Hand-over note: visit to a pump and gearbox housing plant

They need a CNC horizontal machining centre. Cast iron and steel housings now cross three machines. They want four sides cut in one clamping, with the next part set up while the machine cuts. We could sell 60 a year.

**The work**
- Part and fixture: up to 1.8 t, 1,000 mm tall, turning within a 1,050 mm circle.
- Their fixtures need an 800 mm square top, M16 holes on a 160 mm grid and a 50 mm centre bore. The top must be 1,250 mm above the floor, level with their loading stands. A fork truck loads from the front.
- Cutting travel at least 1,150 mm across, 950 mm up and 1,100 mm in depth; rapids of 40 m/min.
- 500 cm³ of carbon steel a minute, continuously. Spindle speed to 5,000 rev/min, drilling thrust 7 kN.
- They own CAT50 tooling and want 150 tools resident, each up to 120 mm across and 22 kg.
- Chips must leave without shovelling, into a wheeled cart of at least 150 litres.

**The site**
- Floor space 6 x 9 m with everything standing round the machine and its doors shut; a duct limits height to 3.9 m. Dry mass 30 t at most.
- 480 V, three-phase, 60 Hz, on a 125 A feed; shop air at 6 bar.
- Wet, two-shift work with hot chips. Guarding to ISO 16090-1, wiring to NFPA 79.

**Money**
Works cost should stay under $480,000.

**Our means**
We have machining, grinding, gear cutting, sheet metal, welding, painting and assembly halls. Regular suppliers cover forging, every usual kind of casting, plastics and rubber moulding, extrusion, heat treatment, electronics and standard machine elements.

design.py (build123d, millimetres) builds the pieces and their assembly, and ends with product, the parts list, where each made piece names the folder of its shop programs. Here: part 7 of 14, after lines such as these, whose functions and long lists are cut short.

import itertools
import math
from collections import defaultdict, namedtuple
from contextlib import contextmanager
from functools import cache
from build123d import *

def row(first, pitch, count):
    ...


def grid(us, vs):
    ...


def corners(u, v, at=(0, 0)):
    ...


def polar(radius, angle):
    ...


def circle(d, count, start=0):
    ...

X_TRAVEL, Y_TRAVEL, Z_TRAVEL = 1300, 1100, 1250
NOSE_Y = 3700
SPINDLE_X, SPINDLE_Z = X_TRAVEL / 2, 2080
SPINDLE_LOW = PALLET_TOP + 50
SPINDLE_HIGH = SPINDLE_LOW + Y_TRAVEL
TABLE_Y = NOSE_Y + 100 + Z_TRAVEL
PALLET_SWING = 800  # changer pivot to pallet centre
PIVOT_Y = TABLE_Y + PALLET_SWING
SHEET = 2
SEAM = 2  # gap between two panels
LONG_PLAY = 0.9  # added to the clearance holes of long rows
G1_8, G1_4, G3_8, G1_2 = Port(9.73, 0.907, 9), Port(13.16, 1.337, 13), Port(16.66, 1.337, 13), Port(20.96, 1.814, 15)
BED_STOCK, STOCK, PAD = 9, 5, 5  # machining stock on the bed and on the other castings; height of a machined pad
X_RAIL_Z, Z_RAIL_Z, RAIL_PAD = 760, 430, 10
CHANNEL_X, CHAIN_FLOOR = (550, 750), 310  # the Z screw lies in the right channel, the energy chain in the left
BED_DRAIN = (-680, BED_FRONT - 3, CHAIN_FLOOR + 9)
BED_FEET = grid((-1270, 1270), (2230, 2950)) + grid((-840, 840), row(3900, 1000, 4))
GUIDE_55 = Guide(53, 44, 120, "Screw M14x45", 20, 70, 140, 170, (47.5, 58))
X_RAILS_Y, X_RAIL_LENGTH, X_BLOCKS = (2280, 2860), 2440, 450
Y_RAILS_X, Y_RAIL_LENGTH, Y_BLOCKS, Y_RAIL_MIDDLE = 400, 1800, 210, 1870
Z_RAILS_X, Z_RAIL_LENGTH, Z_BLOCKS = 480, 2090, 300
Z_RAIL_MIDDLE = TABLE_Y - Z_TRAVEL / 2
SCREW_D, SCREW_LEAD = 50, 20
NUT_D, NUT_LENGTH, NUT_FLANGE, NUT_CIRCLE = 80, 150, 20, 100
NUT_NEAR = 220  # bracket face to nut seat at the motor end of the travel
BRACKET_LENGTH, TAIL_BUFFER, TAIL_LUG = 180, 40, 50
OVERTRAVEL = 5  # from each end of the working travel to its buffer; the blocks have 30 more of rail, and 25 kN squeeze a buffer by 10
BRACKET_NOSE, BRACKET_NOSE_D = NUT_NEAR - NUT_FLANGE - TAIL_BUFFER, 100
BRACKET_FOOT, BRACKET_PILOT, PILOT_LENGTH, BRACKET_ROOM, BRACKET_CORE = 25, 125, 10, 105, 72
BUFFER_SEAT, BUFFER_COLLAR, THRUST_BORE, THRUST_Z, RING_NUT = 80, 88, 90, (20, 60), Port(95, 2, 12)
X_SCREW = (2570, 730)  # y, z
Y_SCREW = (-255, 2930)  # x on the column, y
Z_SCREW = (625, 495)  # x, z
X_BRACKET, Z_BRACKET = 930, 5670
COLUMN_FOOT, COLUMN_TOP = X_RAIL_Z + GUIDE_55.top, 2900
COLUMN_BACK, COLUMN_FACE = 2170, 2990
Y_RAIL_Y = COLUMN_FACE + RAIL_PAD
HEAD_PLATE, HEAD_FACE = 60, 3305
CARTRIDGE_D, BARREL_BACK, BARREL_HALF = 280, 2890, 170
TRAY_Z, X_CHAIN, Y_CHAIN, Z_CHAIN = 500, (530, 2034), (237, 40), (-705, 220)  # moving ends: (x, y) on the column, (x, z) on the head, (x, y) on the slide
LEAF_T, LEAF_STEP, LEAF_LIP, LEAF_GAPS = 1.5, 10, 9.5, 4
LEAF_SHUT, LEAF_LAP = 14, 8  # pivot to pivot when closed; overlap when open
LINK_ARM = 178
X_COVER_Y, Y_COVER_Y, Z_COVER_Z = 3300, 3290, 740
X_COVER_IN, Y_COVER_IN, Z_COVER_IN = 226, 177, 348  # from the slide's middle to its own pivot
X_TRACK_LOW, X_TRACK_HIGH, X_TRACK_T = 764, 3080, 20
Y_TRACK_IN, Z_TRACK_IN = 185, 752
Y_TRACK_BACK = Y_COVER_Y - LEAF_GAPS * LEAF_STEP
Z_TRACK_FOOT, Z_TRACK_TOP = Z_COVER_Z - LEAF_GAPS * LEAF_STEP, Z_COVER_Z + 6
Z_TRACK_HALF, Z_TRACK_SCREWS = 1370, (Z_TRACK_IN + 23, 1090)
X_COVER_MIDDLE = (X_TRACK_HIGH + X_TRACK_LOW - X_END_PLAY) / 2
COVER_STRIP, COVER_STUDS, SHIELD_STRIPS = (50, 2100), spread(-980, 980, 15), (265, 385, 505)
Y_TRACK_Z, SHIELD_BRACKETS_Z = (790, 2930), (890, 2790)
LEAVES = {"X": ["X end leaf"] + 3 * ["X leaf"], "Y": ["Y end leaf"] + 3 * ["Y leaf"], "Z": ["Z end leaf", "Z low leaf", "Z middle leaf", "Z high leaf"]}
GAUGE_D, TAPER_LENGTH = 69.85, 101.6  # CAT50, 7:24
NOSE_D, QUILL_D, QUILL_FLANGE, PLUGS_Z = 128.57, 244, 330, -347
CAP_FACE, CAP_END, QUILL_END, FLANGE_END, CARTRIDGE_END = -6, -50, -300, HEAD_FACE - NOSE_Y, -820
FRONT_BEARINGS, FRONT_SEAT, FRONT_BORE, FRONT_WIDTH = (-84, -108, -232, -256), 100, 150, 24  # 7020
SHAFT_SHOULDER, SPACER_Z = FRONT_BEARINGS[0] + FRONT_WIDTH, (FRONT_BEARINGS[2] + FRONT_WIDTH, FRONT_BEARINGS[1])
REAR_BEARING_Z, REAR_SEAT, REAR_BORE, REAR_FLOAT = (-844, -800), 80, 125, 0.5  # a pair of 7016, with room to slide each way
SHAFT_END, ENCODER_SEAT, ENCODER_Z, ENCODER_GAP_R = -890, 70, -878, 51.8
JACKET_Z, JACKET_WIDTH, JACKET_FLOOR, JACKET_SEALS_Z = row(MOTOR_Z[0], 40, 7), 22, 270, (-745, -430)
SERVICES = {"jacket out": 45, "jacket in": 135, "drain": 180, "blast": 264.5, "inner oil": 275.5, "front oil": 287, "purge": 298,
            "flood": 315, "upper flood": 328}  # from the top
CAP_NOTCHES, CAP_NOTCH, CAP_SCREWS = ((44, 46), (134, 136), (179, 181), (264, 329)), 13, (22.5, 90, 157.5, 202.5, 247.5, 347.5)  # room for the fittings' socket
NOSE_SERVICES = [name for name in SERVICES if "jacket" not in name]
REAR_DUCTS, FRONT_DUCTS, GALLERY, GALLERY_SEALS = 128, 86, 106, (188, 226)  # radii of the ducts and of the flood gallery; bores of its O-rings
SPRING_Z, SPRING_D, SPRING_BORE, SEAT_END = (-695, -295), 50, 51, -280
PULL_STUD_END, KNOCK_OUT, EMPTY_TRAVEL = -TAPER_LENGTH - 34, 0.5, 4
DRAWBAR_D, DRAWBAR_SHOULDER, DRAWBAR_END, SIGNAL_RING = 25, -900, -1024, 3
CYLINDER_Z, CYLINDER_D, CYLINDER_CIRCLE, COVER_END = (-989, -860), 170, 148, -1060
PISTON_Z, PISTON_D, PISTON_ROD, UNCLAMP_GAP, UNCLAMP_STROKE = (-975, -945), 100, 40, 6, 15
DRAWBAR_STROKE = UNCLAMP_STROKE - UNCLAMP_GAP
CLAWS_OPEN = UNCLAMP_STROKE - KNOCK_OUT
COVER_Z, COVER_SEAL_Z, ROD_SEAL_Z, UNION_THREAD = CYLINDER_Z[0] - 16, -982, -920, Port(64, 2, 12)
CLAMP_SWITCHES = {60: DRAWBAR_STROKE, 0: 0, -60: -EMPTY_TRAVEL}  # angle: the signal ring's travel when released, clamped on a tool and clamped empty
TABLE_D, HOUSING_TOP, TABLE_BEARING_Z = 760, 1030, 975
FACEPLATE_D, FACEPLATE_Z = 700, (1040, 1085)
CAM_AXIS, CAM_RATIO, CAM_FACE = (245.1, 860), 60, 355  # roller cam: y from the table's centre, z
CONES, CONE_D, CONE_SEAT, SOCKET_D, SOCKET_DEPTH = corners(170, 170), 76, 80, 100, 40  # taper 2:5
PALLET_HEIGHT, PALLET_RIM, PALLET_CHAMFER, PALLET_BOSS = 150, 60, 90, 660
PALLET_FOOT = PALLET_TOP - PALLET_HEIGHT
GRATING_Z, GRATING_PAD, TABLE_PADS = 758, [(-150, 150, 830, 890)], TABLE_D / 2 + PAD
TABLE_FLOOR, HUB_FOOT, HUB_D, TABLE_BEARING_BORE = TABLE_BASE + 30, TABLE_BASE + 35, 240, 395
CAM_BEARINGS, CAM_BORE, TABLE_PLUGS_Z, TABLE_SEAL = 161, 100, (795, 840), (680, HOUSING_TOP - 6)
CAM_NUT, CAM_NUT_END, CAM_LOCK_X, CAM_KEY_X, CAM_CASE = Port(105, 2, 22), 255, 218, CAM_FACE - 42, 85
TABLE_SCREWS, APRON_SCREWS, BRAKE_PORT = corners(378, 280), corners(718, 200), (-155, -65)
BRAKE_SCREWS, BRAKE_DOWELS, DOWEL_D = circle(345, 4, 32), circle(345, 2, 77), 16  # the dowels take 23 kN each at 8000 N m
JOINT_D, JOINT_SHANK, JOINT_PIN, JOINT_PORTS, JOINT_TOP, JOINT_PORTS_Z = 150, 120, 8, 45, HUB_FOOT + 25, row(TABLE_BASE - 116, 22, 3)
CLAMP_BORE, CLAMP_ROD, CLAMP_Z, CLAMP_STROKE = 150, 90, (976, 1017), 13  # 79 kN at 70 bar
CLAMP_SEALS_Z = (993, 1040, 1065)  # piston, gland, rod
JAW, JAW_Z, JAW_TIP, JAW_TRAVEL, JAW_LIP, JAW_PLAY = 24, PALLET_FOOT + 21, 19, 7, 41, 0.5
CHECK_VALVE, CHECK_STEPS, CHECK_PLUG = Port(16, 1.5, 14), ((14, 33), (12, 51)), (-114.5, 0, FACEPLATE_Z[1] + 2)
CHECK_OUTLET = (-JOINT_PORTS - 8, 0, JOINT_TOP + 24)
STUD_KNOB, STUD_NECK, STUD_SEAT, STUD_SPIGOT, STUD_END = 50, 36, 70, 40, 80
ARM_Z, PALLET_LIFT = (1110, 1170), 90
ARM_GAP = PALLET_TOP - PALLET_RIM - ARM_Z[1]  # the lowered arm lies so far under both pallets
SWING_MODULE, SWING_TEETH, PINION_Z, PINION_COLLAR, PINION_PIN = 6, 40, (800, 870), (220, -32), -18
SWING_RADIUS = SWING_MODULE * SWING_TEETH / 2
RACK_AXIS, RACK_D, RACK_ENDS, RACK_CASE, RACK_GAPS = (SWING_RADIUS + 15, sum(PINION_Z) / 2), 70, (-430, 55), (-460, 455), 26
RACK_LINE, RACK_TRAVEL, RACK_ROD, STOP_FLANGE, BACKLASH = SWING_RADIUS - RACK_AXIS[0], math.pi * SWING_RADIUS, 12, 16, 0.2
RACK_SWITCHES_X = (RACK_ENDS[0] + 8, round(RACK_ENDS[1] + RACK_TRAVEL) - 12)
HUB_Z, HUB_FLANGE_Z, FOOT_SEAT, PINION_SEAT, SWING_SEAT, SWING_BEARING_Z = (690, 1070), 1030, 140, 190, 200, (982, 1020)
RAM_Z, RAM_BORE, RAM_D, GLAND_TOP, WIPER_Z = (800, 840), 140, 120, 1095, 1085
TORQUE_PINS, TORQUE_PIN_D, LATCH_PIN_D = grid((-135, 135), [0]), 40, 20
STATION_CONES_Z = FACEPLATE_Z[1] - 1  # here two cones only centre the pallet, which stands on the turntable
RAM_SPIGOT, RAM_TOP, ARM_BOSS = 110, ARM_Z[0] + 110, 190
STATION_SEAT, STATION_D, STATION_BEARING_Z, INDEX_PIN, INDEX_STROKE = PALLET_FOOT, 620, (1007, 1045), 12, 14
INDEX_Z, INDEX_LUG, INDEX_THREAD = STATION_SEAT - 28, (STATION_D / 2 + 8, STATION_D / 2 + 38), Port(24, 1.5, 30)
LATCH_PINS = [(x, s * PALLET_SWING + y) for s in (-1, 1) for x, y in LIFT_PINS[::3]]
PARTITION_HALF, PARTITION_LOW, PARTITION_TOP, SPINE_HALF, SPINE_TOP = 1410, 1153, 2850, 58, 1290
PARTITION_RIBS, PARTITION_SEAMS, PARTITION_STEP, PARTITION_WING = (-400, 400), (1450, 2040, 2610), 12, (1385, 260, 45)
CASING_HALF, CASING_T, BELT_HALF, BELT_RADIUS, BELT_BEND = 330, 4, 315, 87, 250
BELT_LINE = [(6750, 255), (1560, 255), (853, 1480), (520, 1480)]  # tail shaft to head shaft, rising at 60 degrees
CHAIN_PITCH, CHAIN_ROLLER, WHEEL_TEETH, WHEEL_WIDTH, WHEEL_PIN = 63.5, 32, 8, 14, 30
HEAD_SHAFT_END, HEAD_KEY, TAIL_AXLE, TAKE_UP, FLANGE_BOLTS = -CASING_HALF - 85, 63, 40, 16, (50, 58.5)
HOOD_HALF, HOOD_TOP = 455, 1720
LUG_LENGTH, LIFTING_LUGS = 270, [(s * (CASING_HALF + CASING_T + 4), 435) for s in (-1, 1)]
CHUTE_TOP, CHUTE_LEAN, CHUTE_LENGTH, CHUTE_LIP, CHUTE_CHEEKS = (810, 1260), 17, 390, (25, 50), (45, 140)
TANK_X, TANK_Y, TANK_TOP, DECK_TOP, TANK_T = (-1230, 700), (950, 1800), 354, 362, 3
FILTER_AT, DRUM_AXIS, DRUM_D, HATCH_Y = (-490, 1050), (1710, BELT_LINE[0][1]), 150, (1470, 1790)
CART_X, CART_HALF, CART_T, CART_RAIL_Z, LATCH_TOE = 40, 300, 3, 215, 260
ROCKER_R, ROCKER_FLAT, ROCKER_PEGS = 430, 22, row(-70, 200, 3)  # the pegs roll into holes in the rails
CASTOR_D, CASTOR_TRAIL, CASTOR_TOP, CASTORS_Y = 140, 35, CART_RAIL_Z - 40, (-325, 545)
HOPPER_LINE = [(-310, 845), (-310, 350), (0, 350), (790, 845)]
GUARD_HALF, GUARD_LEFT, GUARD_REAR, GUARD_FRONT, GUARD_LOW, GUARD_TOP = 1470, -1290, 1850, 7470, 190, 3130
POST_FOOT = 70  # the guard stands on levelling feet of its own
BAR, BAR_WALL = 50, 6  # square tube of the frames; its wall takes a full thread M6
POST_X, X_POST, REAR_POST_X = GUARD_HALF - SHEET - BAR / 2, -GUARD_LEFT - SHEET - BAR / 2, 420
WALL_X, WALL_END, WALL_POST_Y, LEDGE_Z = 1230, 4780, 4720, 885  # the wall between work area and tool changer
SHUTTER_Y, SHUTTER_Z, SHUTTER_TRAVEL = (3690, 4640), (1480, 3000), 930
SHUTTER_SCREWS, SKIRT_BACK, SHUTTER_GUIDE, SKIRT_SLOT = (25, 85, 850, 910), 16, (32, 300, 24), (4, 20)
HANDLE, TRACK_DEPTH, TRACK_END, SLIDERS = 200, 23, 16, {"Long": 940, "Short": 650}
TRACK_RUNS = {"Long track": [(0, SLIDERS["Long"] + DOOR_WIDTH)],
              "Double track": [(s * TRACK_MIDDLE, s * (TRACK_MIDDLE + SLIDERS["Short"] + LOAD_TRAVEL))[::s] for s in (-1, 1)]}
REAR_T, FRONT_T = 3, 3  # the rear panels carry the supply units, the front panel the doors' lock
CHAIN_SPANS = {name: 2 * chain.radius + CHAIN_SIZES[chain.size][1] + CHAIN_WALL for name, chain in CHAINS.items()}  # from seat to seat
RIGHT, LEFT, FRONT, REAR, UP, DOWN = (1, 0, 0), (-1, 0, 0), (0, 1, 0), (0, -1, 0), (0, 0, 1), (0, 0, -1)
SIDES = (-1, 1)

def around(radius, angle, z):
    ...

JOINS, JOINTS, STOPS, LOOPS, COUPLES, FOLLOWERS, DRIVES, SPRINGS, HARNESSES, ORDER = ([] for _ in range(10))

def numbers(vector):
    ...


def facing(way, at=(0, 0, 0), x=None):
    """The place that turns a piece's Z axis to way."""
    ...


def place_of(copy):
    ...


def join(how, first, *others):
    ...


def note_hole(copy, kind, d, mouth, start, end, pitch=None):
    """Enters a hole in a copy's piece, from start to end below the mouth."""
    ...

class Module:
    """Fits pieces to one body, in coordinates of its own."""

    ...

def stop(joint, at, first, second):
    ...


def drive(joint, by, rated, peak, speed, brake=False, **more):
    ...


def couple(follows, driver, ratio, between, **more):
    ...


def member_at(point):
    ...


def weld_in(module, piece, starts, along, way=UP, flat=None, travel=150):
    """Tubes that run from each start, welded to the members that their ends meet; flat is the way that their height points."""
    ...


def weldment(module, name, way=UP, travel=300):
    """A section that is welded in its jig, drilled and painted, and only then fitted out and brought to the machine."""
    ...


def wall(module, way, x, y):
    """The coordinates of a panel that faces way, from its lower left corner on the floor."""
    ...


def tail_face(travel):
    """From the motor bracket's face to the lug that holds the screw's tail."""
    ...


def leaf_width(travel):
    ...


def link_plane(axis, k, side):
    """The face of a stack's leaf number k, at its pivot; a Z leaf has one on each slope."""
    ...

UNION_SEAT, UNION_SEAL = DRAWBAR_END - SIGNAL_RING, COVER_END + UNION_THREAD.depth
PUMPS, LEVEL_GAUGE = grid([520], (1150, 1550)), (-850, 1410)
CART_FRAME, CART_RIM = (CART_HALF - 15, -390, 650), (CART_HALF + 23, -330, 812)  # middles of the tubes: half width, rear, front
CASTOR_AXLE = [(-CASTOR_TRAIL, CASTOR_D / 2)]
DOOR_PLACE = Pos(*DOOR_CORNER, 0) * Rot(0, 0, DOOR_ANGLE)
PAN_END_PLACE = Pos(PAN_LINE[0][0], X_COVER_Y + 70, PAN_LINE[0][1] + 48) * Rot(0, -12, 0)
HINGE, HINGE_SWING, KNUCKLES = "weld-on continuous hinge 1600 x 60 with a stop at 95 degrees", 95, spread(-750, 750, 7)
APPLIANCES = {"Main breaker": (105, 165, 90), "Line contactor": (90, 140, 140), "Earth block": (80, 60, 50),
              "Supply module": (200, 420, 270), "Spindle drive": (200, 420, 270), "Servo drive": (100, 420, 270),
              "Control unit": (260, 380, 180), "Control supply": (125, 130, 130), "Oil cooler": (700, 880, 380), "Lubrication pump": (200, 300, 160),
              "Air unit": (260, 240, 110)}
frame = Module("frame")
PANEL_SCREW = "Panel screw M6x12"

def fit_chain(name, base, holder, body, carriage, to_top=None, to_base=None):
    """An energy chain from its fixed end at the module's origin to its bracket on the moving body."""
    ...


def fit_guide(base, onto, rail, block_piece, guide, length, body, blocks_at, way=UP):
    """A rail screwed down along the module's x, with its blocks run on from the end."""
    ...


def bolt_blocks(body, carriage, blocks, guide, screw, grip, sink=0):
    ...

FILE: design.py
def fit_feed(axis, base, casting, body, carriage, travel, to_go, motor, newton_metres):
    """Ball screw, bearings, buffers and servo of one axis; to_go is the travel left toward the motor."""
    name, spun, tail = f"{axis} axis", f"{axis} screw", -tail_face(travel)
    rotor, nut_seat = base.at(body=spun), base.at(Pos(0, 0, -NUT_NEAR - to_go), body)
    tail_buffer = base.fit("Tail buffer", Pos(0, 0, tail), travel=30)
    screw, nut = base.put(rotor.copy(f"{axis.upper()} ball screw"), nut_seat.copy("Ball nut"), travel=TAIL_LUG - tail + 400)
    nut_seat.screws("Screw M10x35", UP, NUT_FLANGE, circle(NUT_CIRCLE, 6), nut, carriage, NUT_FLANGE)
    outer, inner = base.unit("Tail bearing outer", "Tail bearing inner", spun, Pos(0, 0, tail - TAIL_LUG + 5), DOWN, 40)
    join("press", outer, casting)  # a push fit, which floats as the screw warms
    join("press", inner, screw)
    with base.bench(f"{axis} bracket", travel=500):
        bracket = base.fit("Motor bracket")
        head_buffer = base.fit("Tail buffer", facing(DOWN, (0, 0, -BRACKET_NOSE)), DOWN, 30)
    base.screws("Screw M12x55", UP, BRACKET_FOOT + 3, corners(104, 60), bracket, casting, BRACKET_FOOT + 3, 3)
    join("press", head_buffer, bracket)
    join("press", tail_buffer, casting)
    outer, inner = base.unit("Thrust bearing outer", "Thrust bearing inner", spun, Pos(0, 0, THRUST_Z[0]))
    join("press", outer, bracket)  # both rings are push fits, clamped by their nuts
    join("press", inner, screw)
    base.fit("Bearing ring nut", Pos(0, 0, THRUST_Z[1]))
    rotor.fit("Screw lock nut", Pos(0, 0, THRUST_Z[1]))
    hub = rotor.fit("Feed coupling", Pos(0, 0, THRUST_Z[1] + 18))
    case, shaft = base.unit(motor, f"{motor} shaft", spun, Pos(0, 0, BRACKET_LENGTH) * Rot(0, 0, -90))
    base.screws("Screw M12x35", UP, BRACKET_LENGTH + 18, circle(200, 4, 45), case, bracket, 18, path=[(0, 0, 400), (0, -900, 0)] if axis == "z" else None)
    join("clamp", hub, screw, shaft)
    base.joint(name, "slide", body, (0, 0, -NUT_NEAR - to_go), UP, [to_go - travel - OVERTRAVEL, to_go + OVERTRAVEL])
    base.joint(spun, "hinge", spun, (0, 0, 40), UP)
    couple(spun, name, -360 / SCREW_LEAD, (screw, nut), unit=True)
    stop(name, to_go + OVERTRAVEL, nut, head_buffer)
    stop(name, to_go - travel - OVERTRAVEL, nut, tail_buffer)
    thrust = round(newton_metres * 2 * math.pi * 0.9 / SCREW_LEAD * 1000, -2)
    drive(name, (case, shaft), thrust, 3 * thrust, 833, brake=motor == "Brake servo")


# Bed, column, head and table slide
column = Module("column", Pos(SPINDLE_X, 0, 0))
head = Module("head", Pos(SPINDLE_X, 0, SPINDLE_Z))
slide = Module("table slide", Pos(0, TABLE_Y, 0))
BED = frame.fit("Bed")
frame.fit_all("Levelling foot", [Pos(x, y, 0) for x, y in BED_FEET], DOWN, 150)
frame.fit("Oil plug", facing(FRONT, BED_DRAIN), FRONT, 40)

blocks = [b for y in X_RAILS_Y for b in fit_guide(frame.at(Pos(0, y, X_RAIL_Z)), BED, "X rail", "Roller block", GUIDE_55, X_RAIL_LENGTH,
                                                  "column", [SPINDLE_X + s * X_BLOCKS for s in SIDES])]
COLUMN = column.fit("Column")
bolt_blocks("column", COLUMN, blocks, GUIDE_55, "Screw M14x70", 50)
fit_feed("x", frame.at(facing(RIGHT, (X_BRACKET, *X_SCREW))), BED, "column", COLUMN, X_TRAVEL, 0, "Feed servo", 30)

blocks = [b for s in SIDES for b in fit_guide(frame.at(facing(UP, (s * Z_RAILS_X, Z_RAIL_MIDDLE, Z_RAIL_Z), REAR)), BED, "Z rail", "Roller block", GUIDE_55,
                                              Z_RAIL_LENGTH, "table slide", [Z_RAIL_MIDDLE - TABLE_Y + k * Z_BLOCKS for k in SIDES])]
SLIDE = slide.fit("Table slide", travel=400)
bolt_blocks("table slide", SLIDE, blocks, GUIDE_55, "Screw M14x70", 55, 5)
fit_feed("z", frame.at(facing(FRONT, (Z_SCREW[0], Z_BRACKET, Z_SCREW[1]))), BED, "table slide", SLIDE, Z_TRAVEL, 0, "Feed servo", 30)

blocks = [b for s in SIDES for b in fit_guide(column.at(facing(FRONT, (s * Y_RAILS_X, Y_RAIL_Y, Y_RAIL_MIDDLE), DOWN)), COLUMN, "Y rail", "Roller block", GUIDE_55,
                                              Y_RAIL_LENGTH, "head", [Y_RAIL_MIDDLE - SPINDLE_Z + k * Y_BLOCKS for k in SIDES])]
HEAD = head.fit("Spindle head", way=FRONT, travel=600)
bolt_blocks("head", HEAD, blocks, GUIDE_55, "Screw M14x70", HEAD_PLATE, 10)
fit_feed("y", column.at(Pos(*Y_SCREW, COLUMN_TOP)), COLUMN, "head", HEAD, Y_TRAVEL, SPINDLE_HIGH - SPINDLE_Z, "Brake servo", 55)
fit_chain("Y", column.at(facing(FRONT, (Y_CHAIN[0], BARREL_BACK - CHAIN_SPANS["Y"], SPINDLE_LOW + Y_TRAVEL / 2 + Y_CHAIN[1]), DOWN)), COLUMN, "head", HEAD,
          *[[(0, 0, 70), (-500, 0, 0), (0, 0, s * 1000)] for s in SIDES])
fit_chain("Z", frame.at(facing(UP, (Z_CHAIN[0], Z_RAIL_MIDDLE + Z_CHAIN[1], CHAIN_FLOOR), FRONT)), BED, "table slide", SLIDE)


def onto_pivot(axis, side=1):
    return [numbers(Plane(link_plane(axis, 0, side)).z_dir * 4), (0, 0, 300)]


def fit_leaves(name, base, travel, inner, opened, slide_body, side=1):
    """One stack with its pantograph, back to front. The module's x points from the slide's middle, at the end of its travel, to the closed stack."""
    axis, pitch = name[0].upper(), LEAF_SHUT + opened / LEAF_GAPS
    spread_angle = math.degrees(math.acos(pitch / 2 / LINK_ARM))
    bodies = [base.body, *(f"{name} leaf {k}" for k in range(1, LEAF_GAPS)), slide_body]
    leaves = [base.at(Pos(inner + LEAF_GAPS * LEAF_SHUT - k * pitch, 0, (k - LEAF_GAPS) * LEAF_STEP), body) for k, body in enumerate(bodies)]
    bars = [leaf.at(link_plane(axis, k, side) * Rot(0, 0, spread_angle * (-1) ** k), f"{name} link {k}") for k, leaf in enumerate(leaves)]
    way = onto_pivot(axis, side)
    with leaves[0].bench(f"{name} end leaf", way + [(-500, 0, 400)] * (axis == "Z")):
        end = leaves[0].fit(LEAVES[axis][0])
        bars[0].fit("Long first link", way=DOWN, travel=20)
    bars[0].at(body=base.body).joint(bars[0].body, "hinge", bars[0].body, (0, 0, -LEAF_T / 2), UP)
    for k in range(1, LEAF_GAPS + 1):
        bars[k - 1].joint(bars[k].body, "hinge", bars[k].body, (-LINK_ARM, 0, 5), UP)
        LOOPS.append({"between": [bodies[k], bars[k].body], "at": bars[k].point(0, 0, -LEAF_T / 2), "axis": bars[k].way(UP)})
        if axis != "X" or k == LEAF_GAPS:
            bars[k].fit("Long link" if k < LEAF_GAPS else "Long last link", travel=100)
        if k < LEAF_GAPS:
            with leaves[k].bench(bodies[k], way):
                join("glue" if axis == "Z" else "press", leaves[k].fit(LEAVES[axis][k]), leaves[k].fit(f"{axis} wiper", Pos(leaf_width(travel), 0, 0), DOWN, 20))
                if axis == "X":
                    leaves[k].put(bars[k].copy("Long link"), way=[(0, 0, -5), (-LINK_ARM - 30, 0, 0)])
            span = [reach * k / LEAF_GAPS for reach in (opened - travel - OVERTRAVEL, opened + OVERTRAVEL)]
            leaves[k].at(body=base.body).joint(bodies[k], "slide", bodies[k], (0, 0, 0), RIGHT, span)
    return end


# Z covers
Z_END_LEAVES = [fit_leaves(name, frame.at(facing(UP, (0, y, Z_COVER_Z), way)), Z_TRAVEL, Z_COVER_IN, opened, "table slide", way[1])
                for name, way, y, opened in (("z rear", REAR, TABLE_Y - Z_TRAVEL, Z_TRAVEL), ("z front", FRONT, TABLE_Y, 0))]
halves = [slide.at(facing(UP, (0, 0, Z_COVER_Z), way)) for way in (FRONT, REAR)]
with halves[0].bench("table apron", onto_pivot("Z")):
    apron = halves[0].fit("Table apron")
    wipers = [half.fit("Z wiper", Pos(Z_COVER_IN + leaf_width(Z_TRAVEL), 0, 0), DOWN, 20) for half in halves]
for apron, screws in zip((apron, halves[1].fit("Table apron")), (APRON_SCREWS[:2], APRON_SCREWS[2:])):
    join("glue", apron, *wipers)
    slide.screws(PANEL_SCREW, UP, Z_COVER_Z, screws, apron, SLIDE, LEAF_T)
Z_TRACKS = frame.fit_all("Z track", [Pos(0, Z_RAIL_MIDDLE, Z_COVER_Z) * Rot(0, 0, turn) * Pos(Z_TRACK_IN, 0, 0) for turn in (0, 180)], FRONT, 2 * Z_TRACK_HALF + 50)

# Y covers
brackets = []
for name, way, end_z, bracket_z, turn in (("y lower", DOWN, SPINDLE_LOW, SHIELD_BRACKETS_Z[0], 180), ("y upper", UP, SPINDLE_HIGH, SHIELD_BRACKETS_Z[1], 0)):
    seat = column.at(Pos(0, COLUMN_FACE, bracket_z) * Rot(0, turn, 0))
    bracket = seat.fit("Shield bracket", way=FRONT)
    seat.screws("Screw M8x20", FRONT, 6, grid((-80, 80), [-35]), bracket, COLUMN, 6)
    end = fit_leaves(name, column.at(facing(FRONT, (0, Y_COVER_Y, end_z), way)), Y_TRAVEL, Y_COVER_IN, abs(SPINDLE_Z - end_z), "head")
    brackets.append((seat, bracket, end))
seat = head.at(facing(FRONT, (0, Y_COVER_Y, 0), UP))
with seat.bench("head shield"):
    shield = seat.fit("Head shield")
    join("press", shield, *seat.fit_all("Y wiper", [Rot(0, 0, turn) * Pos(Y_COVER_IN + leaf_width(Y_TRAVEL), 0, 0) for turn in (0, 180)], DOWN, 20))
head.screws(PANEL_SCREW, FRONT, Y_COVER_Y, corners(145, 145), shield, HEAD, LEAF_T)
tracks = [column.fit("Y track", Pos(0, Y_COVER_Y, sum(Y_TRACK_Z) / 2) * Rot(0, turn, 0) * Pos(Y_TRACK_IN, 0, 0), way) for turn, way in ((180, LEFT), (0, RIGHT))]

# X covers
X_END_LEAVES = [fit_leaves(name, frame.at(facing(FRONT, (s * SPINDLE_X, X_COVER_Y, X_COVER_MIDDLE), (s, 0, 0))), X_TRAVEL, X_COVER_IN, opened, "column")
                for name, s, opened in (("x left", -1, X_TRAVEL), ("x right", 1, 0))]
seat = column.at(facing(FRONT, (0, X_COVER_Y, X_COVER_MIDDLE), LEFT))
with seat.bench("column shield"):
    shield = seat.fit("Column shield")
    join("weld", shield, *seat.fit_all("Cover strip", [Pos(s * x, 0, 0) for s, x in grid(SIDES, SHIELD_STRIPS)], travel=20))
    join("press", shield, *seat.fit_all("X wiper", [Rot(0, 0, turn) * Pos(X_COVER_IN + leaf_width(X_TRAVEL), 0, 0) for turn in (0, 180)], DOWN, 20))
for (seat, bracket, end), pair in zip(brackets, (tracks[::-1], tracks)):
    for s, track in zip(SIDES, pair):
        seat.screws("Screw M6x60", FRONT, X_COVER_Y - COLUMN_FACE, [(s * (Y_TRACK_IN + 17), 35)], (shield, track, end), bracket, X_COVER_Y - Y_TRACK_BACK + LEAF_T)
X_TRACKS = frame.fit_all("X track", [Pos(0, X_COVER_Y, X_TRACK_LOW), Pos(0, X_COVER_Y, X_TRACK_HIGH) * Rot(0, 180, 0)], LEFT, 2700)
X_TRACK_SCREWS = grid((-1150, -860, 860, 1150), [-66])
Module("frame", place_of(X_TRACKS[0])).screws("Screw M6x20", UP, X_TRACK_T, X_TRACK_SCREWS, X_TRACKS[0], BED, X_TRACK_T, 9, play=LONG_PLAY)


def radial(module, radius, angle, z):
    """The coordinates of a piece that points outward from the module's axis."""
    return module.at(facing(around(1, angle, 0), around(radius, angle, z), UP))


def service_port(name):
    return quill.point(*around(REAR_DUCTS, SERVICES[name], CARTRIDGE_END + G1_8.depth + 3))


# Spindle cartridge
quill = head.at(facing(FRONT, (0, NOSE_Y, 0), UP))
rotor, drawbar, piston = (quill.at(body=body) for body in ("spindle", "drawbar", "unclamp piston"))
with quill.bench("spindle cartridge", travel=1200):
    housing = quill.fit("Spindle housing")
    for name in NOSE_SERVICES:
        radial(quill, QUILL_FLANGE / 2 - 1, SERVICES[name], PLUGS_Z).fit("Duct plug", travel=30)
    for piece, z in (*grid(["Jacket seal"], JACKET_SEALS_Z), *grid(("Inner gallery seal", "Outer gallery seal"), [CAP_END - 1])):
        quill.lay(piece, Pos(0, 0, z))
    stator = quill.fit("Spindle stator", way=DOWN, travel=550)
    join("press", stator, housing)  # stator, rotor and encoder wheel are shrink fits
    with quill.bench("spindle shaft", travel=900):  # clocked and balanced as one before it goes in
        SPINDLE = rotor.fit("Spindle shaft")
        for k, z in enumerate(FRONT_BEARINGS[1::2]):
            if k:
                quill.put(rotor.copy("Inner spacer", Pos(0, 0, SPACER_Z[0])), quill.copy("Outer spacer", Pos(0, 0, SPACER_Z[0])), way=DOWN, travel=900)
            outer, inner = quill.unit("Spindle bearing outer", "Spindle bearing inner", "spindle", Pos(0, 0, z), DOWN, 900)
            join("press", inner, SPINDLE)
            join("press", outer, housing)  # a push fit, clamped by the nose cap
        rotor.fit("Spindle lock nut", Pos(0, 0, FRONT_BEARINGS[-1] - 18), DOWN, 700)
        squirrel_cage = rotor.fit("Spindle rotor", way=DOWN, travel=550)
        join("press", squirrel_cage, SPINDLE)
    # Flange sealant closes the joint round the air and drain ducts of the nose cap
    quill.screws("Screw M8x35", UP, CAP_FACE, circle(172, 6, 15), quill.fit("Nose cap"), housing, CAP_FACE - CAP_END, 24)
    for turn in (0, 180):
        side = rotor.at(Rot(0, 0, turn))
        side.screws("Screw M6x20", UP, 2, [(55, 0)], side.fit("Drive key"), SPINDLE, 14, 7)
    cap = quill.fit("Rear cap", way=DOWN)
    quill.screws("Screw M8x35", DOWN, CYLINDER_Z[1], [polar(129, angle) for angle in CAP_SCREWS], cap, housing, CARTRIDGE_END - CYLINDER_Z[1], 19)
    outer, inner = quill.unit("Rear bearing outer", "Rear bearing inner", "spindle", Pos(0, 0, REAR_BEARING_Z[0]), DOWN)
    join("press", inner, SPINDLE)
    join("press", SPINDLE, rotor.fit("Encoder wheel", way=DOWN), rotor.fit("Spring seat", way=DOWN, travel=750))
    springs = rotor.fit("Disc spring stack", Pos(0, 0, SPRING_Z[0]), DOWN, 750)
    bar = drawbar.fit("Drawbar", way=DOWN, travel=800)
    with quill.bench("unclamp cylinder", DOWN):
        barrel = quill.fit("Unclamp cylinder")
        quill.lay("Rod seal", Pos(0, 0, ROD_SEAL_Z))
    radial(quill, ENCODER_GAP_R, 0, ENCODER_Z).fit("Encoder head", travel=60)
    with piston.bench("unclamp piston", DOWN):
        ram = piston.fit("Unclamp piston")
        piston.lay("Piston seal", Pos(0, 0, sum(PISTON_Z) / 2))
    with quill.bench("cylinder cover", DOWN):
        cover = quill.fit("Cylinder cover")
        for piece in ("Piston seal", "Rod seal"):
            quill.lay(piece, Pos(0, 0, COVER_SEAL_Z))
    quill.screws("Screw M10x160", DOWN, COVER_Z, circle(CYLINDER_CIRCLE, 4, 45), (cover, barrel), cap, CYLINDER_Z[1] - COVER_Z)
    drawbar.fit("Signal ring", Pos(0, 0, UNION_SEAT), DOWN)
    quill.unit("Rotary union", "Union rotor", "drawbar", way=DOWN)
    for angle, travel in CLAMP_SWITCHES.items():
        radial(quill, 30, angle, DRAWBAR_END - SIGNAL_RING / 2 + travel).fit("Proximity switch", travel=50)
    gripper = drawbar.fit("Gripper")
quill.screws("Screw M10x90", UP, QUILL_END, circle(302, 8, 22.5), housing, HEAD, QUILL_END - FLANGE_END, 25)
SPINDLE_TOOL = quill.at(body="spindle tool").fit("Tool holder")  # it goes in while the drawbar is forward and the claws are open
quill.joint("spindle", "hinge", "spindle", (0, 0, -160), UP)
quill.joint("unclamp", "slide", "unclamp piston", (0, 0, PISTON_Z[0]), UP, [0, UNCLAMP_STROKE])
rotor.joint("drawbar", "slide", "drawbar", (0, 0, SPRING_Z[0]), UP, [0, DRAWBAR_STROKE])  # with no tool it goes on back to the spring seat
rotor.joint("knock-out", "slide", "spindle tool", (0, 0, -TAPER_LENGTH / 2), UP, [0, KNOCK_OUT], after={"unclamp": CLAWS_OPEN}, holds_by="load")  # the ejector's stroke ends it
FOLLOWERS.append({"joint": "drawbar", "between": [bar, ram], "toward": -1})
stop("knock-out", 0, SPINDLE_TOOL, SPINDLE)
SPRINGS.append({"copy": springs, "from": ["drawbar", quill.point(0, 0, SPRING_Z[0])], "to": ["spindle", quill.point(0, 0, SPRING_Z[1])]})
stop("unclamp", 0, ram, cover)
stop("unclamp", UNCLAMP_STROKE, ram, barrel)
drive("spindle", (stator, squirrel_cage), 260, 350, 36000)
drive("unclamp", (barrel, ram), 46000, 46000, 40)

# Rotary table
table = slide.at(body="table")
housing = slide.fit("Table housing")
slide.screws("Screw M16x45", UP, HUB_FOOT, TABLE_SCREWS, housing, SLIDE, 35, 17)
slide.screws("Screw M10x35", UP, TABLE_FLOOR + 14, BRAKE_SCREWS, slide.fit("Table brake", Pos(0, 0, TABLE_FLOOR)), housing, 14)
joint_stator, _ = slide.unit("Joint stator", "Joint rotor", "table", travel=450)
join("press", housing, joint_stator, slide.fit("Table seal", Pos(0, 0, TABLE_SEAL[1])))
slide.fit_all("Oil plug", [facing(FRONT, (0, TABLE_PADS, z)) for z in TABLE_PLUGS_Z], FRONT, 40)
outer, inner = slide.unit("Table bearing outer", "Table bearing inner", "table", Pos(0, 0, TABLE_BEARING_Z))
slide.screws("Screw M12x55", UP, TABLE_BEARING_Z + 60, circle(495, 8), outer, housing, 60, 26)
with table.bench("faceplate", travel=400):  # it slides over the joint's rotor and drive pin, onto the O-rings round the three passages
    faceplate = table.fit("Faceplate")
    table.fit("Check valve", Pos(-JOINT_PORTS, 0, JOINT_TOP), DOWN, 100)
    table.at(facing(Vector(CHECK_PLUG) - Vector(CHECK_OUTLET), CHECK_PLUG, FRONT)).fit("Duct plug", Pos(0, 0, -3.2), travel=30)
    turret = table.fit("Cam turret", Pos(0, 0, CAM_AXIS[1]), DOWN)
    table.screws("Screw M12x55", DOWN, CAM_AXIS[1] - 30, circle(295, 6), turret, faceplate, 60, 26)
table.screws("Screw M12x55", UP, FACEPLATE_Z[1], [polar(211, a + s * 15) for a in row(0, 90, 4) for s in SIDES], faceplate, inner, 45, 13)
cam = slide.at(facing(RIGHT, (0, *CAM_AXIS)))
with cam.bench("table cam", travel=600):
    shaft = cam.at(body="b cam").fit("Cam shaft")
    for z, way in ((-CAM_BEARINGS, DOWN), (CAM_BEARINGS - 21, UP)):
        outer, inner = cam.unit("Cam bearing outer", "Cam bearing inner", "b cam", Pos(0, 0, z), way)
        join("press", inner, shaft)
        join("press", outer, housing)  # a push fit, preloaded by the cam sleeve
    hub = cam.at(body="b cam").fit("Table coupling", Pos(0, 0, CAM_FACE - 90))
cam.fit("Cam sleeve")
slide.fit("Set screw M10x16", facing(FRONT, (CAM_LOCK_X, CAM_AXIS[0] + (CAM_BORE - 0.1) / 2 + 16, CAM_AXIS[1])), FRONT, 60)
motor = cam.unit("Table servo", "Table servo shaft", "b cam", Pos(0, 0, CAM_FACE) * Rot(0, 0, 180))
cam.screws("Screw M8x35", UP, CAM_FACE + 18, circle(145, 4, 45), motor[0], housing, 18)  # on flange sealant, against the oil bath
join("clamp", hub, shaft, motor[1])
slide.fit("Oil plug", facing(FRONT, (CAM_KEY_X, CAM_AXIS[0] + CAM_CASE + PAD, CAM_AXIS[1])), FRONT, 40)
slide.screws("Screw M8x20", UP, CAM_AXIS[1] + CAM_CASE + 3, [(335, 215), (280, 300)], slide.fit("Servo cover"), housing, 3)
slide.joint("b axis", "hinge", "table", (0, 0, TABLE_BEARING_Z + 30), UP)
cam.joint("b cam", "hinge", "b cam", (0, 0, 0), UP)
couple("b cam", "b axis", CAM_RATIO, (shaft, turret), unit=True)
drive("b axis", motor, 800, 2400, 200, brake=True)
cones = table.fit_all("Locating cone", [Pos(x, y, FACEPLATE_Z[1]) for x, y in CONES])
join("press", faceplate, *cones)
clamp = table.at(body="clamp piston")
with clamp.bench("clamp piston"):
    ram = clamp.fit("Clamp piston")
    clamp.lay("Clamp seal", Pos(0, 0, CLAMP_SEALS_Z[0]))
    stud = table.fit("Pallet stud", Pos(0, 0, PALLET_FOOT))
    jaw_ways = [clamp.at(Pos(0, 0, JAW_Z) * Rot(0, 0, angle)) for angle in row(0, 90, 4)]
    jaws = [way.at(body=f"clamp jaw {k}").fit("Clamp jaw", way=RIGHT, travel=40) for k, way in enumerate(jaw_ways, 1)]
with table.bench("clamp gland"):
    gland = table.fit("Clamp gland")
    for piece, z in zip(("Clamp seal", "Clamp rod seal"), CLAMP_SEALS_Z[1:]):
        table.lay(piece, Pos(0, 0, z))
for k, (way, jaw) in enumerate(zip(jaw_ways, jaws), 1):
    name = f"clamp jaw {k}"
    way.joint(name, "slide", name, (35, 0, 0), RIGHT, [-JAW_PLAY, JAW_TRAVEL], after={"pallet clamp": CLAMP_STROKE}, holds_by="load")
    stop(name, -JAW_PLAY, jaw, ram)
    stop(name, JAW_TRAVEL, jaw, gland)
table.joint("pallet clamp", "slide", "clamp piston", (0, 0, CLAMP_Z[1]), UP, [0, CLAMP_STROKE])
stop("pallet clamp", 0, jaws[0], stud)
stop("pallet clamp", CLAMP_STROKE, ram, gland)
drive("pallet clamp", (faceplate, ram), 79000, 79000, 20, brake=True)  # the check valve in the faceplate locks the oil in
slide.screws("Screw M12x35", REAR, -TABLE_PADS - 20, grid((-120, 120), [870]), slide.fit("Grating", way=REAR), housing, 20, 3)
with slide.bench("tool setter", LEFT):
    bracket = slide.fit("Setter bracket")
    slide.screws("Screw M8x20", DOWN, 800, grid([-630], (-450, -280)), bracket, slide.fit("Tool setter", Pos(-700, -490, 808)), 8)
slide.screws("Screw M10x35", LEFT, -408, grid((-100, 100), [865]), bracket, housing, 8)


def fit_pallet(module, name, stud=None):
    with module.bench(name):
        pallet = module.fit("Pallet")
        stud = stud or module.fit("Pallet stud", way=DOWN)
        sockets = module.fit_all("Pallet socket", [Pos(x, y, 0) for x, y in CONES], DOWN)
    module.screws("Screw M20x60", UP, PALLET_HEIGHT, [(0, 0)], pallet, stud, PALLET_HEIGHT - STUD_END, 46)
    join("press", pallet, *sockets)
    return pallet, sockets


# Pallet changer
changer = frame.at(Pos(0, PIVOT_Y, 0))
swing, arm = changer.at(body="swing hub"), changer.at(body="changer arm")
CHANGER_BASE = changer.fit("Changer base", way=FRONT, travel=1400)
changer.screws("Screw M20x60", UP, Z_RAIL_Z + 45, grid((-420, 420), (0, 500, 1000)), CHANGER_BASE, BED, 45, 15)
station = changer.at(Pos(0, PALLET_SWING, 0))
turntable = station.at(body="station table")
with turntable.bench("station table"):
    disc = turntable.fit("Station table")
    join("press", disc, *turntable.fit_all("Locating cone", [Pos(x, y, STATION_CONES_Z) for x, y in CONES[::3]]))
    outer, inner = station.unit("Swing bearing outer", "Swing bearing inner", turntable.body, Pos(0, 0, STATION_BEARING_Z[0]), DOWN)
    join("press", inner, disc)
    join("press", outer, CHANGER_BASE)
seat = station.at(facing(FRONT, (0, INDEX_LUG[1], INDEX_Z)))
sleeve, index_pin = seat.unit("Index plunger body", "Index plunger pin", "station lock", travel=80)
seat.joint("station lock", "slide", "station lock", (0, 0, 0), UP, [0, INDEX_STROKE], holds_by="hand")
for at in (0, INDEX_STROKE):
    stop("station lock", at, index_pin, sleeve)
rack = changer.at(body="swing rack").fit("Swing rack", Pos(0, *RACK_AXIS), LEFT, 600)

with swing.bench("swing hub", travel=550):
    hub = swing.fit("Swing hub")
    for bearing, z in (("Swing bearing", SWING_BEARING_Z[0]), ("Foot bearing", HUB_Z[0])):
        if z < PINION_Z[0]:
            pinion = swing.fit("Swing pinion", Pos(0, 0, PINION_Z[0]), DOWN)
            join("press", swing.fit("Spring pin", facing(LEFT, (PINION_COLLAR[0] / 2, 0, PINION_Z[0] + PINION_PIN)), RIGHT, 80), pinion, hub)
        outer, inner = changer.unit(f"{bearing} outer", f"{bearing} inner", "swing hub", Pos(0, 0, z), DOWN, 400)
        join("press", inner, hub)
        join("press", outer, CHANGER_BASE)  # a transition fit, kept on its shoulder by the arm's weight
    changer.unit("Lift swivel body", "Lift swivel stem", "swing hub", Pos(0, 0, HUB_Z[0]), DOWN)
join("press", pinion, hub)
seat = changer.at(facing(RIGHT, (RACK_CASE[1], *RACK_AXIS)) * Rot(0, 0, 45))
rack_stop = seat.fit("Rack stop", travel=60)
seat.screws("Screw M12x35", UP, STOP_FLANGE, circle(104, 2, 90), rack_stop, CHANGER_BASE, STOP_FLANGE)
RACK_SWITCHES = changer.fit_all("Proximity switch", [Pos(x, RACK_AXIS[0], RACK_AXIS[1] + RACK_D / 2 + 1) for x in RACK_SWITCHES_X], travel=60)
seat = changer.at(facing(LEFT, (RACK_CASE[0], RACK_AXIS[0] + RACK_ROD, RACK_AXIS[1])))
cylinder = seat.unit("Swing cylinder", "Swing cylinder rod", "swing rack")
seat.screws("Screw M10x35", UP, 20, corners(32, 46), cylinder[0], CHANGER_BASE, 20)
with arm.bench("lift ram", travel=400):
    ram = arm.fit("Lift ram")
    arm.lay("Ram seal", Pos(0, 0, sum(RAM_Z) / 2))
with swing.bench("lift gland"):
    gland = swing.fit("Lift gland")
    swing.lay("Ram wiper", Pos(0, 0, WIPER_Z))
swing.screws("Screw M12x35", UP, GLAND_TOP, circle(170, 6), gland, hub, GLAND_TOP - HUB_Z[1], 13)
join("press", hub, *swing.fit_all("Torque pin", [Pos(x, y, HUB_FLANGE_Z) for x, y in TORQUE_PINS]))
fork = arm.fit("Changer arm")
arm.screws("Screw M20x60", UP, SPINE_TOP, circle(64, 2), fork, ram, SPINE_TOP - RAM_TOP, 40)
join("press", fork, ram)
join("press", fork, *arm.fit_all("Latch pin", [Pos(x, y, ARM_Z[1]) for x, y in LATCH_PINS]))
WORK_PALLET, sockets = fit_pallet(table.at(Pos(0, 0, PALLET_FOOT)), "pallet in the machine", stud)
for socket_copy, cone in zip(sockets, cones):
    join("rests", socket_copy, cone)
SPARE_PALLET, _ = fit_pallet(station.at(Pos(0, 0, STATION_SEAT) * Rot(0, 0, 180), "spare pallet"), "pallet at the station")
with arm.bench("partition"):
    skin, ribs = arm.fit("Partition skin"), arm.fit_all("Partition rib", [Pos(x, 0, 0) for x in PARTITION_RIBS], REAR)
    PARTITION = skin, arm.fit("Partition skin", Rot(0, 0, 180), REAR)
    join("weld", *PARTITION, *ribs)
    join("weld", PARTITION[1], *ribs)
    for turn, way in ((0, RIGHT), (180, LEFT)):
        join("weld", arm.fit("Partition wing", Rot(0, 0, turn), way), *PARTITION)
for skin, s in zip(PARTITION, (1, -1)):
    arm.screws("Screw M12x35", (0, s, 0), s * (SPINE_HALF + SHEET), grid(PARTITION_RIBS, [1265]), skin, fork, SHEET)
TABLE_AWAY = {"z axis": -Z_TRAVEL}
changer.joint("pallet swing", "hinge", "swing hub", (0, 0, 1000), DOWN, [0, 180], after={**TABLE_AWAY, "pallet lift": PALLET_LIFT})
swing.joint("pallet lift", "slide", "changer arm", (0, 0, 1000), UP, [0, PALLET_LIFT], after=TABLE_AWAY)
arm.joint("pallet seat", "slide", "spare pallet", (0, PALLET_SWING, ARM_Z[1] + ARM_GAP), UP, [-ARM_GAP, 0], lifts_off=True)
FOLLOWERS.append({"joint": "pallet seat", "between": [SPARE_PALLET, disc], "toward": -1})
stop("pallet seat", -ARM_GAP, SPARE_PALLET, fork)
station.joint("station", "hinge", "station table", (0, 0, sum(STATION_BEARING_Z) / 2), UP, holds_by=[index_pin, disc],
              after={**TABLE_AWAY, "pallet lift": PALLET_LIFT, "station lock": INDEX_STROKE})
changer.joint("swing rack", "slide", "swing rack", (0, *RACK_AXIS), RIGHT, [0, RACK_TRAVEL])
stop("swing rack", RACK_TRAVEL, rack, rack_stop)
couple("swing rack", "pallet swing", math.radians(SWING_RADIUS), (rack, pinion))
stop("pallet lift", 0, ram, hub)
stop("pallet lift", PALLET_LIFT, ram, gland)
drive("pallet swing", cylinder, 1700, 1700, 30)
drive("pallet lift", (hub, ram), 107000, 107000, 30, brake=True)


def fit_drain(seat, vessel):
    note_hole(vessel, "clear", 18, seat.origin, 0, 8)
    join("weld", seat.fit("Drain socket", travel=50), vessel)
    seat.fit("Oil plug", Pos(0, 0, 22), travel=50)


# Chip conveyor, welded into its tank and pushed into the trough from the rear
with frame.bench("chip conveyor", REAR, 5000):
    pan = frame.fit("Conveyor pan")
    sides = [frame.fit("Conveyor side", Pos(x, 0, 0), way) for x, way in ((-CASING_HALF - CASING_T, LEFT), (CASING_HALF, RIGHT))]
    join("weld", pan, *sides)
    join("weld", frame.fit("Chute", Pos(0, *CHUTE_TOP) * Rot(90 + CHUTE_LEAN, 0, 0), DOWN, 500), *sides)
    for piece, (s, side) in grid(("Return track", "Carrying track", "Curve shoe"), list(zip(SIDES, sides))):
        join("weld", frame.fit(piece, Pos(s * (CASING_HALF - 12.5), 0, 0), travel=600), side)
    for (x, y), side in zip(LIFTING_LUGS, sides):
        join("weld", frame.fit("Lifting lug", Pos(x, y, HOOD_TOP)), side)
    tank = frame.fit("Tank shell", way=DOWN)
    fit_drain(frame.at(facing(REAR, (TANK_X[1] - 100, TANK_Y[0], 45))), tank)
    ends = frame.fit_all("Tank end", [Pos(TANK_X[0] - TANK_T, 0, 0), Pos(TANK_X[1], 0, 0)])
    deck = frame.fit("Tank deck", way=REAR, travel=1000)
    join("weld", tank, pan, *sides, *ends, deck)
    bars = frame.fit_all("Casing bar", [Pos(0, y, HOOD_TOP - SHEET) for y in (480, 820)])
    lid = frame.fit("Conveyor lid", way=(0, 0.5, 0.866))
    tail, top = [frame.at(facing(RIGHT, (0, *BELT_LINE[k]))) for k in (0, -1)]
    drum = tail.at(body="conveyor tail").fit("Tail drum", way=FRONT)
    for copy in (*bars, lid, tail.fit("Tail axle", travel=800)):
        join("weld", copy, *sides)
    driven, (u, v), hubs = top.at(body="conveyor head"), FLANGE_BOLTS, []
    for way, side, fixed, moving, holes in ((UP, sides[1], "Flange bearing housing", "Flange bearing insert", grid([0], (-v, v))),
                                            (DOWN, sides[0], "Conveyor gear motor", "Conveyor drive hub", corners(u, v))):
        seat = top.at(facing(way, (0, 0, way[2] * (CASING_HALF + CASING_T))))
        motor = seat.unit(fixed, moving, "conveyor head")
        seat.screws("Bolt M10x16", DOWN, -CASING_T, holes, side, motor[0], CASING_T)
        hubs.append(motor[1])
    wheels = driven.fit_all("Belt wheel", [facing(way, (0, 0, -way[2] * BELT_HALF)) for way in (UP, DOWN)], LEFT, 400)
    shaft = driven.fit("Head shaft", travel=900)
    join("clamp", hubs[0], shaft)
    for s, wheel in zip(SIDES, wheels):
        join("press", driven.fit("Spring pin", facing(RIGHT, (-30, 0, s * (BELT_HALF - WHEEL_PIN))), LEFT, 150), shaft, wheel)
    belt = frame.lay("Hinged belt", how="threaded")
    with frame.bench("conveyor hood", travel=700):
        hood = frame.fit("Hood")
        join("weld", hood, *frame.fit_all("Hood side", [Pos(-HOOD_HALF, 0, 0), Pos(HOOD_HALF - SHEET, 0, 0)]))
        frame.screws(PANEL_SCREW, DOWN, HOOD_TOP - SHEET, grid((-290, -210), [392]), hood, frame.fit("Conveyor switch box", Pos(-250, 370, HOOD_TOP)), SHEET)
    for bar, y in zip(bars, (480, 820)):
        frame.screws(PANEL_SCREW, UP, HOOD_TOP, grid((-280, 280), [y]), hood, bar, SHEET)
    for x, y in PUMPS:
        seat = frame.at(Pos(x, y, DECK_TOP))
        seat.screws("Screw M8x20", UP, 12, circle(190, 2), seat.fit("Coolant pump", travel=400), deck, 12)
    seat = frame.at(Pos(*FILTER_AT, DECK_TOP))
    seat.screws(PANEL_SCREW, UP, 5, grid([-163], (30, 370)), seat.fit("Drum filter", way=[(-700, 0, 0), (0, 0, 400)]), deck, 5)
    join("rests", frame.fit("Tank end", facing(FRONT, (TANK_X[0] - TANK_Y[0], sum(HATCH_Y) / 2 - TANK_TOP / 2, DECK_TOP), UP)), deck)
    join("clamp", frame.fit("Level gauge", Pos(*LEVEL_GAUGE, DECK_TOP), travel=350), deck)
top.joint("conveyor", "hinge", "conveyor head", (0, 0, 0), UP)
tail.joint("conveyor tail", "hinge", "conveyor tail", (0, 0, 0), UP)
COUPLES.append({"follows": "conveyor tail", "drive": "conveyor", "between": [drum, wheels[0]], "belt": belt})
drive("conveyor", motor, 250, 400, 24)
frame.fit("Pressure unit")


def weld_ring(module, end, side, x0, x1, y0, y1, z):
    """Four mitred tubes, which close each other's ends: rear, right, front and left."""
    return [weld_in(module, piece, [(x, y, z)], along)[0]
            for piece, x, y, along in ((end, x0, y0, RIGHT), (side, x1, y0, FRONT), (end, x1, y1, LEFT), (side, x0, y1, REAR))]


# Chip cart
cart = frame.at(Pos(CART_X, 0, 0))
with weldment(cart, "chip cart", REAR, 1500):
    chassis = weld_ring(cart, "Cart cross bar", "Cart rail", -CART_FRAME[0], *CART_FRAME, CART_RAIL_Z - 20)
    rails = chassis[::-2]
    join("weld", chassis[0], cart.fit("Hopper rest"), cart.fit("Tow bracket"))
    for k, ((s, rail), y) in enumerate(grid(zip(SIDES, rails), CASTORS_Y), 1):
        seat = cart.at(Pos(s * CART_FRAME[0], y, 0))
        horn, wheel = seat.at(body=f"castor fork {k}"), seat.at(body=f"castor wheel {k}")
        join("weld", seat.put(seat.copy("Castor"), horn.copy("Castor fork"), wheel.copy("Castor wheel"), way=DOWN)[0], rail)
        seat.joint(f"castor swivel {k}", "hinge", horn.body, (0, 0, CASTOR_TOP - 16), UP)
        horn.joint(wheel.body, "hinge", wheel.body, (0, *CASTOR_AXLE[0]), RIGHT)
    with cart.bench("hopper"):
        shell = cart.fit("Hopper shell")
        rib = cart.fit("Hopper rib", Pos(-88, HOPPER_LINE[0][0], 0), REAR)
        sides = cart.fit_all("Hopper side", [Pos(s * (CART_HALF + CART_T / 2) - CART_T / 2, 0, 0) for s in SIDES], FRONT)
        rim = weld_ring(cart, "Rim back", "Rim side", -CART_RIM[0], *CART_RIM, 820)
        join("weld", shell, rib, rim[0])
        for s, rail, side, edge_tube in zip(SIDES, rails, sides, rim[::-2]):
            rocker = cart.fit("Rocker", Pos(s * (CART_HALF + CART_T + 3) - 3, 0, 0), (s, 0, 0))
            join("weld", side, shell, rocker, edge_tube)
            for y in ROCKER_PEGS:
                note_hole(rail, "clear", 11, cart.origin * Pos(s * (CART_HALF + CART_T + 3), y, CART_RAIL_Z), 0, 5)
            join("rests", rocker, rail)
    cart.screws("Screw M8x20", LEFT, -96, [(HOPPER_LINE[0][0] - 45, 402)], cart.fit("Latch lever", Pos(-96, HOPPER_LINE[0][0], 0), REAR, 50), rib, 8)


def fit_track(seat, body, holder=None, behind=(), gap=0):
    """A track with its slider, screwed on through its end stops and its middle."""
    track, slider = seat.unit("Long track", "Long slider", body, travel=40)
    (_, length), = TRACK_RUNS["Long track"]
    seat.screws("Screw M6x20", UP, 21, grid((-TRACK_END / 2, length + TRACK_END / 2), [0]), (track, *behind), holder or member_at, 21 + gap, 9, play=LONG_PLAY)
    seat.screws(PANEL_SCREW, UP, 3, [(length / 2, 0)], (track, *behind), holder or member_at, 3 + gap, play=LONG_PLAY)
    return track, slider


def fit_handle(seat, door):
    seat.screws(PANEL_SCREW, DOWN, -SHEET, grid([0], (-HANDLE / 2, HANDLE / 2)), door, seat.fit("Pull handle", travel=100), SHEET)


def fit_guard_switch(seat, holder):
    switch = seat.fit("Guard switch", way=REAR, travel=50)
    seat.screws("Screw M6x20", UP, 30, grid([0], (-95, -30)), switch, holder, 30, 18)


def fit_hinge(seat, jamb, door, body, **more):
    """The module's y axis is the gap between the jamb (+x) and the door (-x)."""
    leaf, knuckle = seat.unit("Hinge leaf", "Hinge knuckle", body, travel=100)
    join("weld", leaf, jamb)  # both halves are welded on before painting, and only the pin goes in at this step
    join("weld", knuckle, door)
    seat.joint(body, "hinge", body, (0, 0, 7), FRONT, [0, HINGE_SWING], holds_by="hand", **more)
    stop(body, HINGE_SWING, knuckle, leaf)


def fit_appliance(seat, piece, x, y, holder, behind=(), columns=(0,)):
    reach, copy = APPLIANCES[piece][1] / 2 + 10, seat.fit(piece, Pos(x, y, 0), travel=450)
    seat.screws(PANEL_SCREW, UP, 3, grid([x + c for c in columns], (y - reach, y + reach)), (copy, *behind), holder, 3 + REAR_T * len(behind))


def fit_feet(posts):
    for post in posts:
        place = place_of(post) * facing(RIGHT, (-POST_FOOT, 0, 0))
        join("press", frame.fit("Post foot", place, DOWN, 100), post)


def bolt_under(beam, roof_beam, x, y):
    """The screw goes in through the beam's lower wall, and clamps its upper one."""
    note_hole(beam, "clear", 16, facing(DOWN, (x, y, GUARD_TOP - 2 * BAR)), 0, BAR_WALL)
    frame.screws("Screw M8x20", DOWN, GUARD_TOP - BAR - BAR_WALL, [(x, y)], beam, roof_beam, BAR_WALL, travel=70, play=1)


def clad(seat, piece, tubes, **coming):
    """A skin, stitch-welded to the tubes of its section."""
    skin = seat.fit(piece, **coming)
    join("weld", skin, *tubes)
    return skin


# Chip pans: they share their screws with the tracks and end leaves, and lie in sealant
with frame.bench("right chip pan", RIGHT):
    right_pan = frame.fit("Right chip pan")
    join("weld", frame.fit("Pan end", PAN_END_PLACE, travel=100), right_pan)
    seat = frame.at(Pos(WALL_X - TRACK_DEPTH + SKIRT_BACK + SHEET / 2, SHUTTER_Y[0] + SHUTTER_TRAVEL, LEDGE_Z + SHEET))
    seat.screws("Screw M6x20", UP, SHUTTER_GUIDE[2], grid([-15], (-120, 120)), seat.fit("Shutter guide"), right_pan, SHUTTER_GUIDE[2], 10)
for pan, s, track in zip((right_pan, frame.fit("Left chip pan", way=LEFT)), (1, -1), Z_TRACKS):
    x, pitch = Z_TRACK_SCREWS
    for k, leaves in zip((-1, 0, 1), (Z_END_LEAVES[:1], [], Z_END_LEAVES[1:])):
        frame.screws("Screw M6x60", UP, Z_TRACK_TOP + SHEET, [(s * x, Z_RAIL_MIDDLE + k * pitch)], (pan, track, *leaves), BED,
                     Z_TRACK_TOP + SHEET - Z_TRACK_FOOT + LEAF_T * len(leaves))

# The splash guard is five sections: rear guard, changer wall, station guard, operator's wall and front roof. They are bolted to each other.
door_side, roof, REAR_FACE = frame.at(DOOR_PLACE), frame.at(Pos(0, 0, GUARD_TOP + SHEET)), GUARD_REAR + SHEET - REAR_T
left_wall, right_wall = [wall(frame, REAR, x, REAR_FACE) for x in (GUARD_LEFT, SEAM / 2 - REAR_POST_X)]
COOLER_X, COOLER_SCREWS = 1360, (-300, 300)
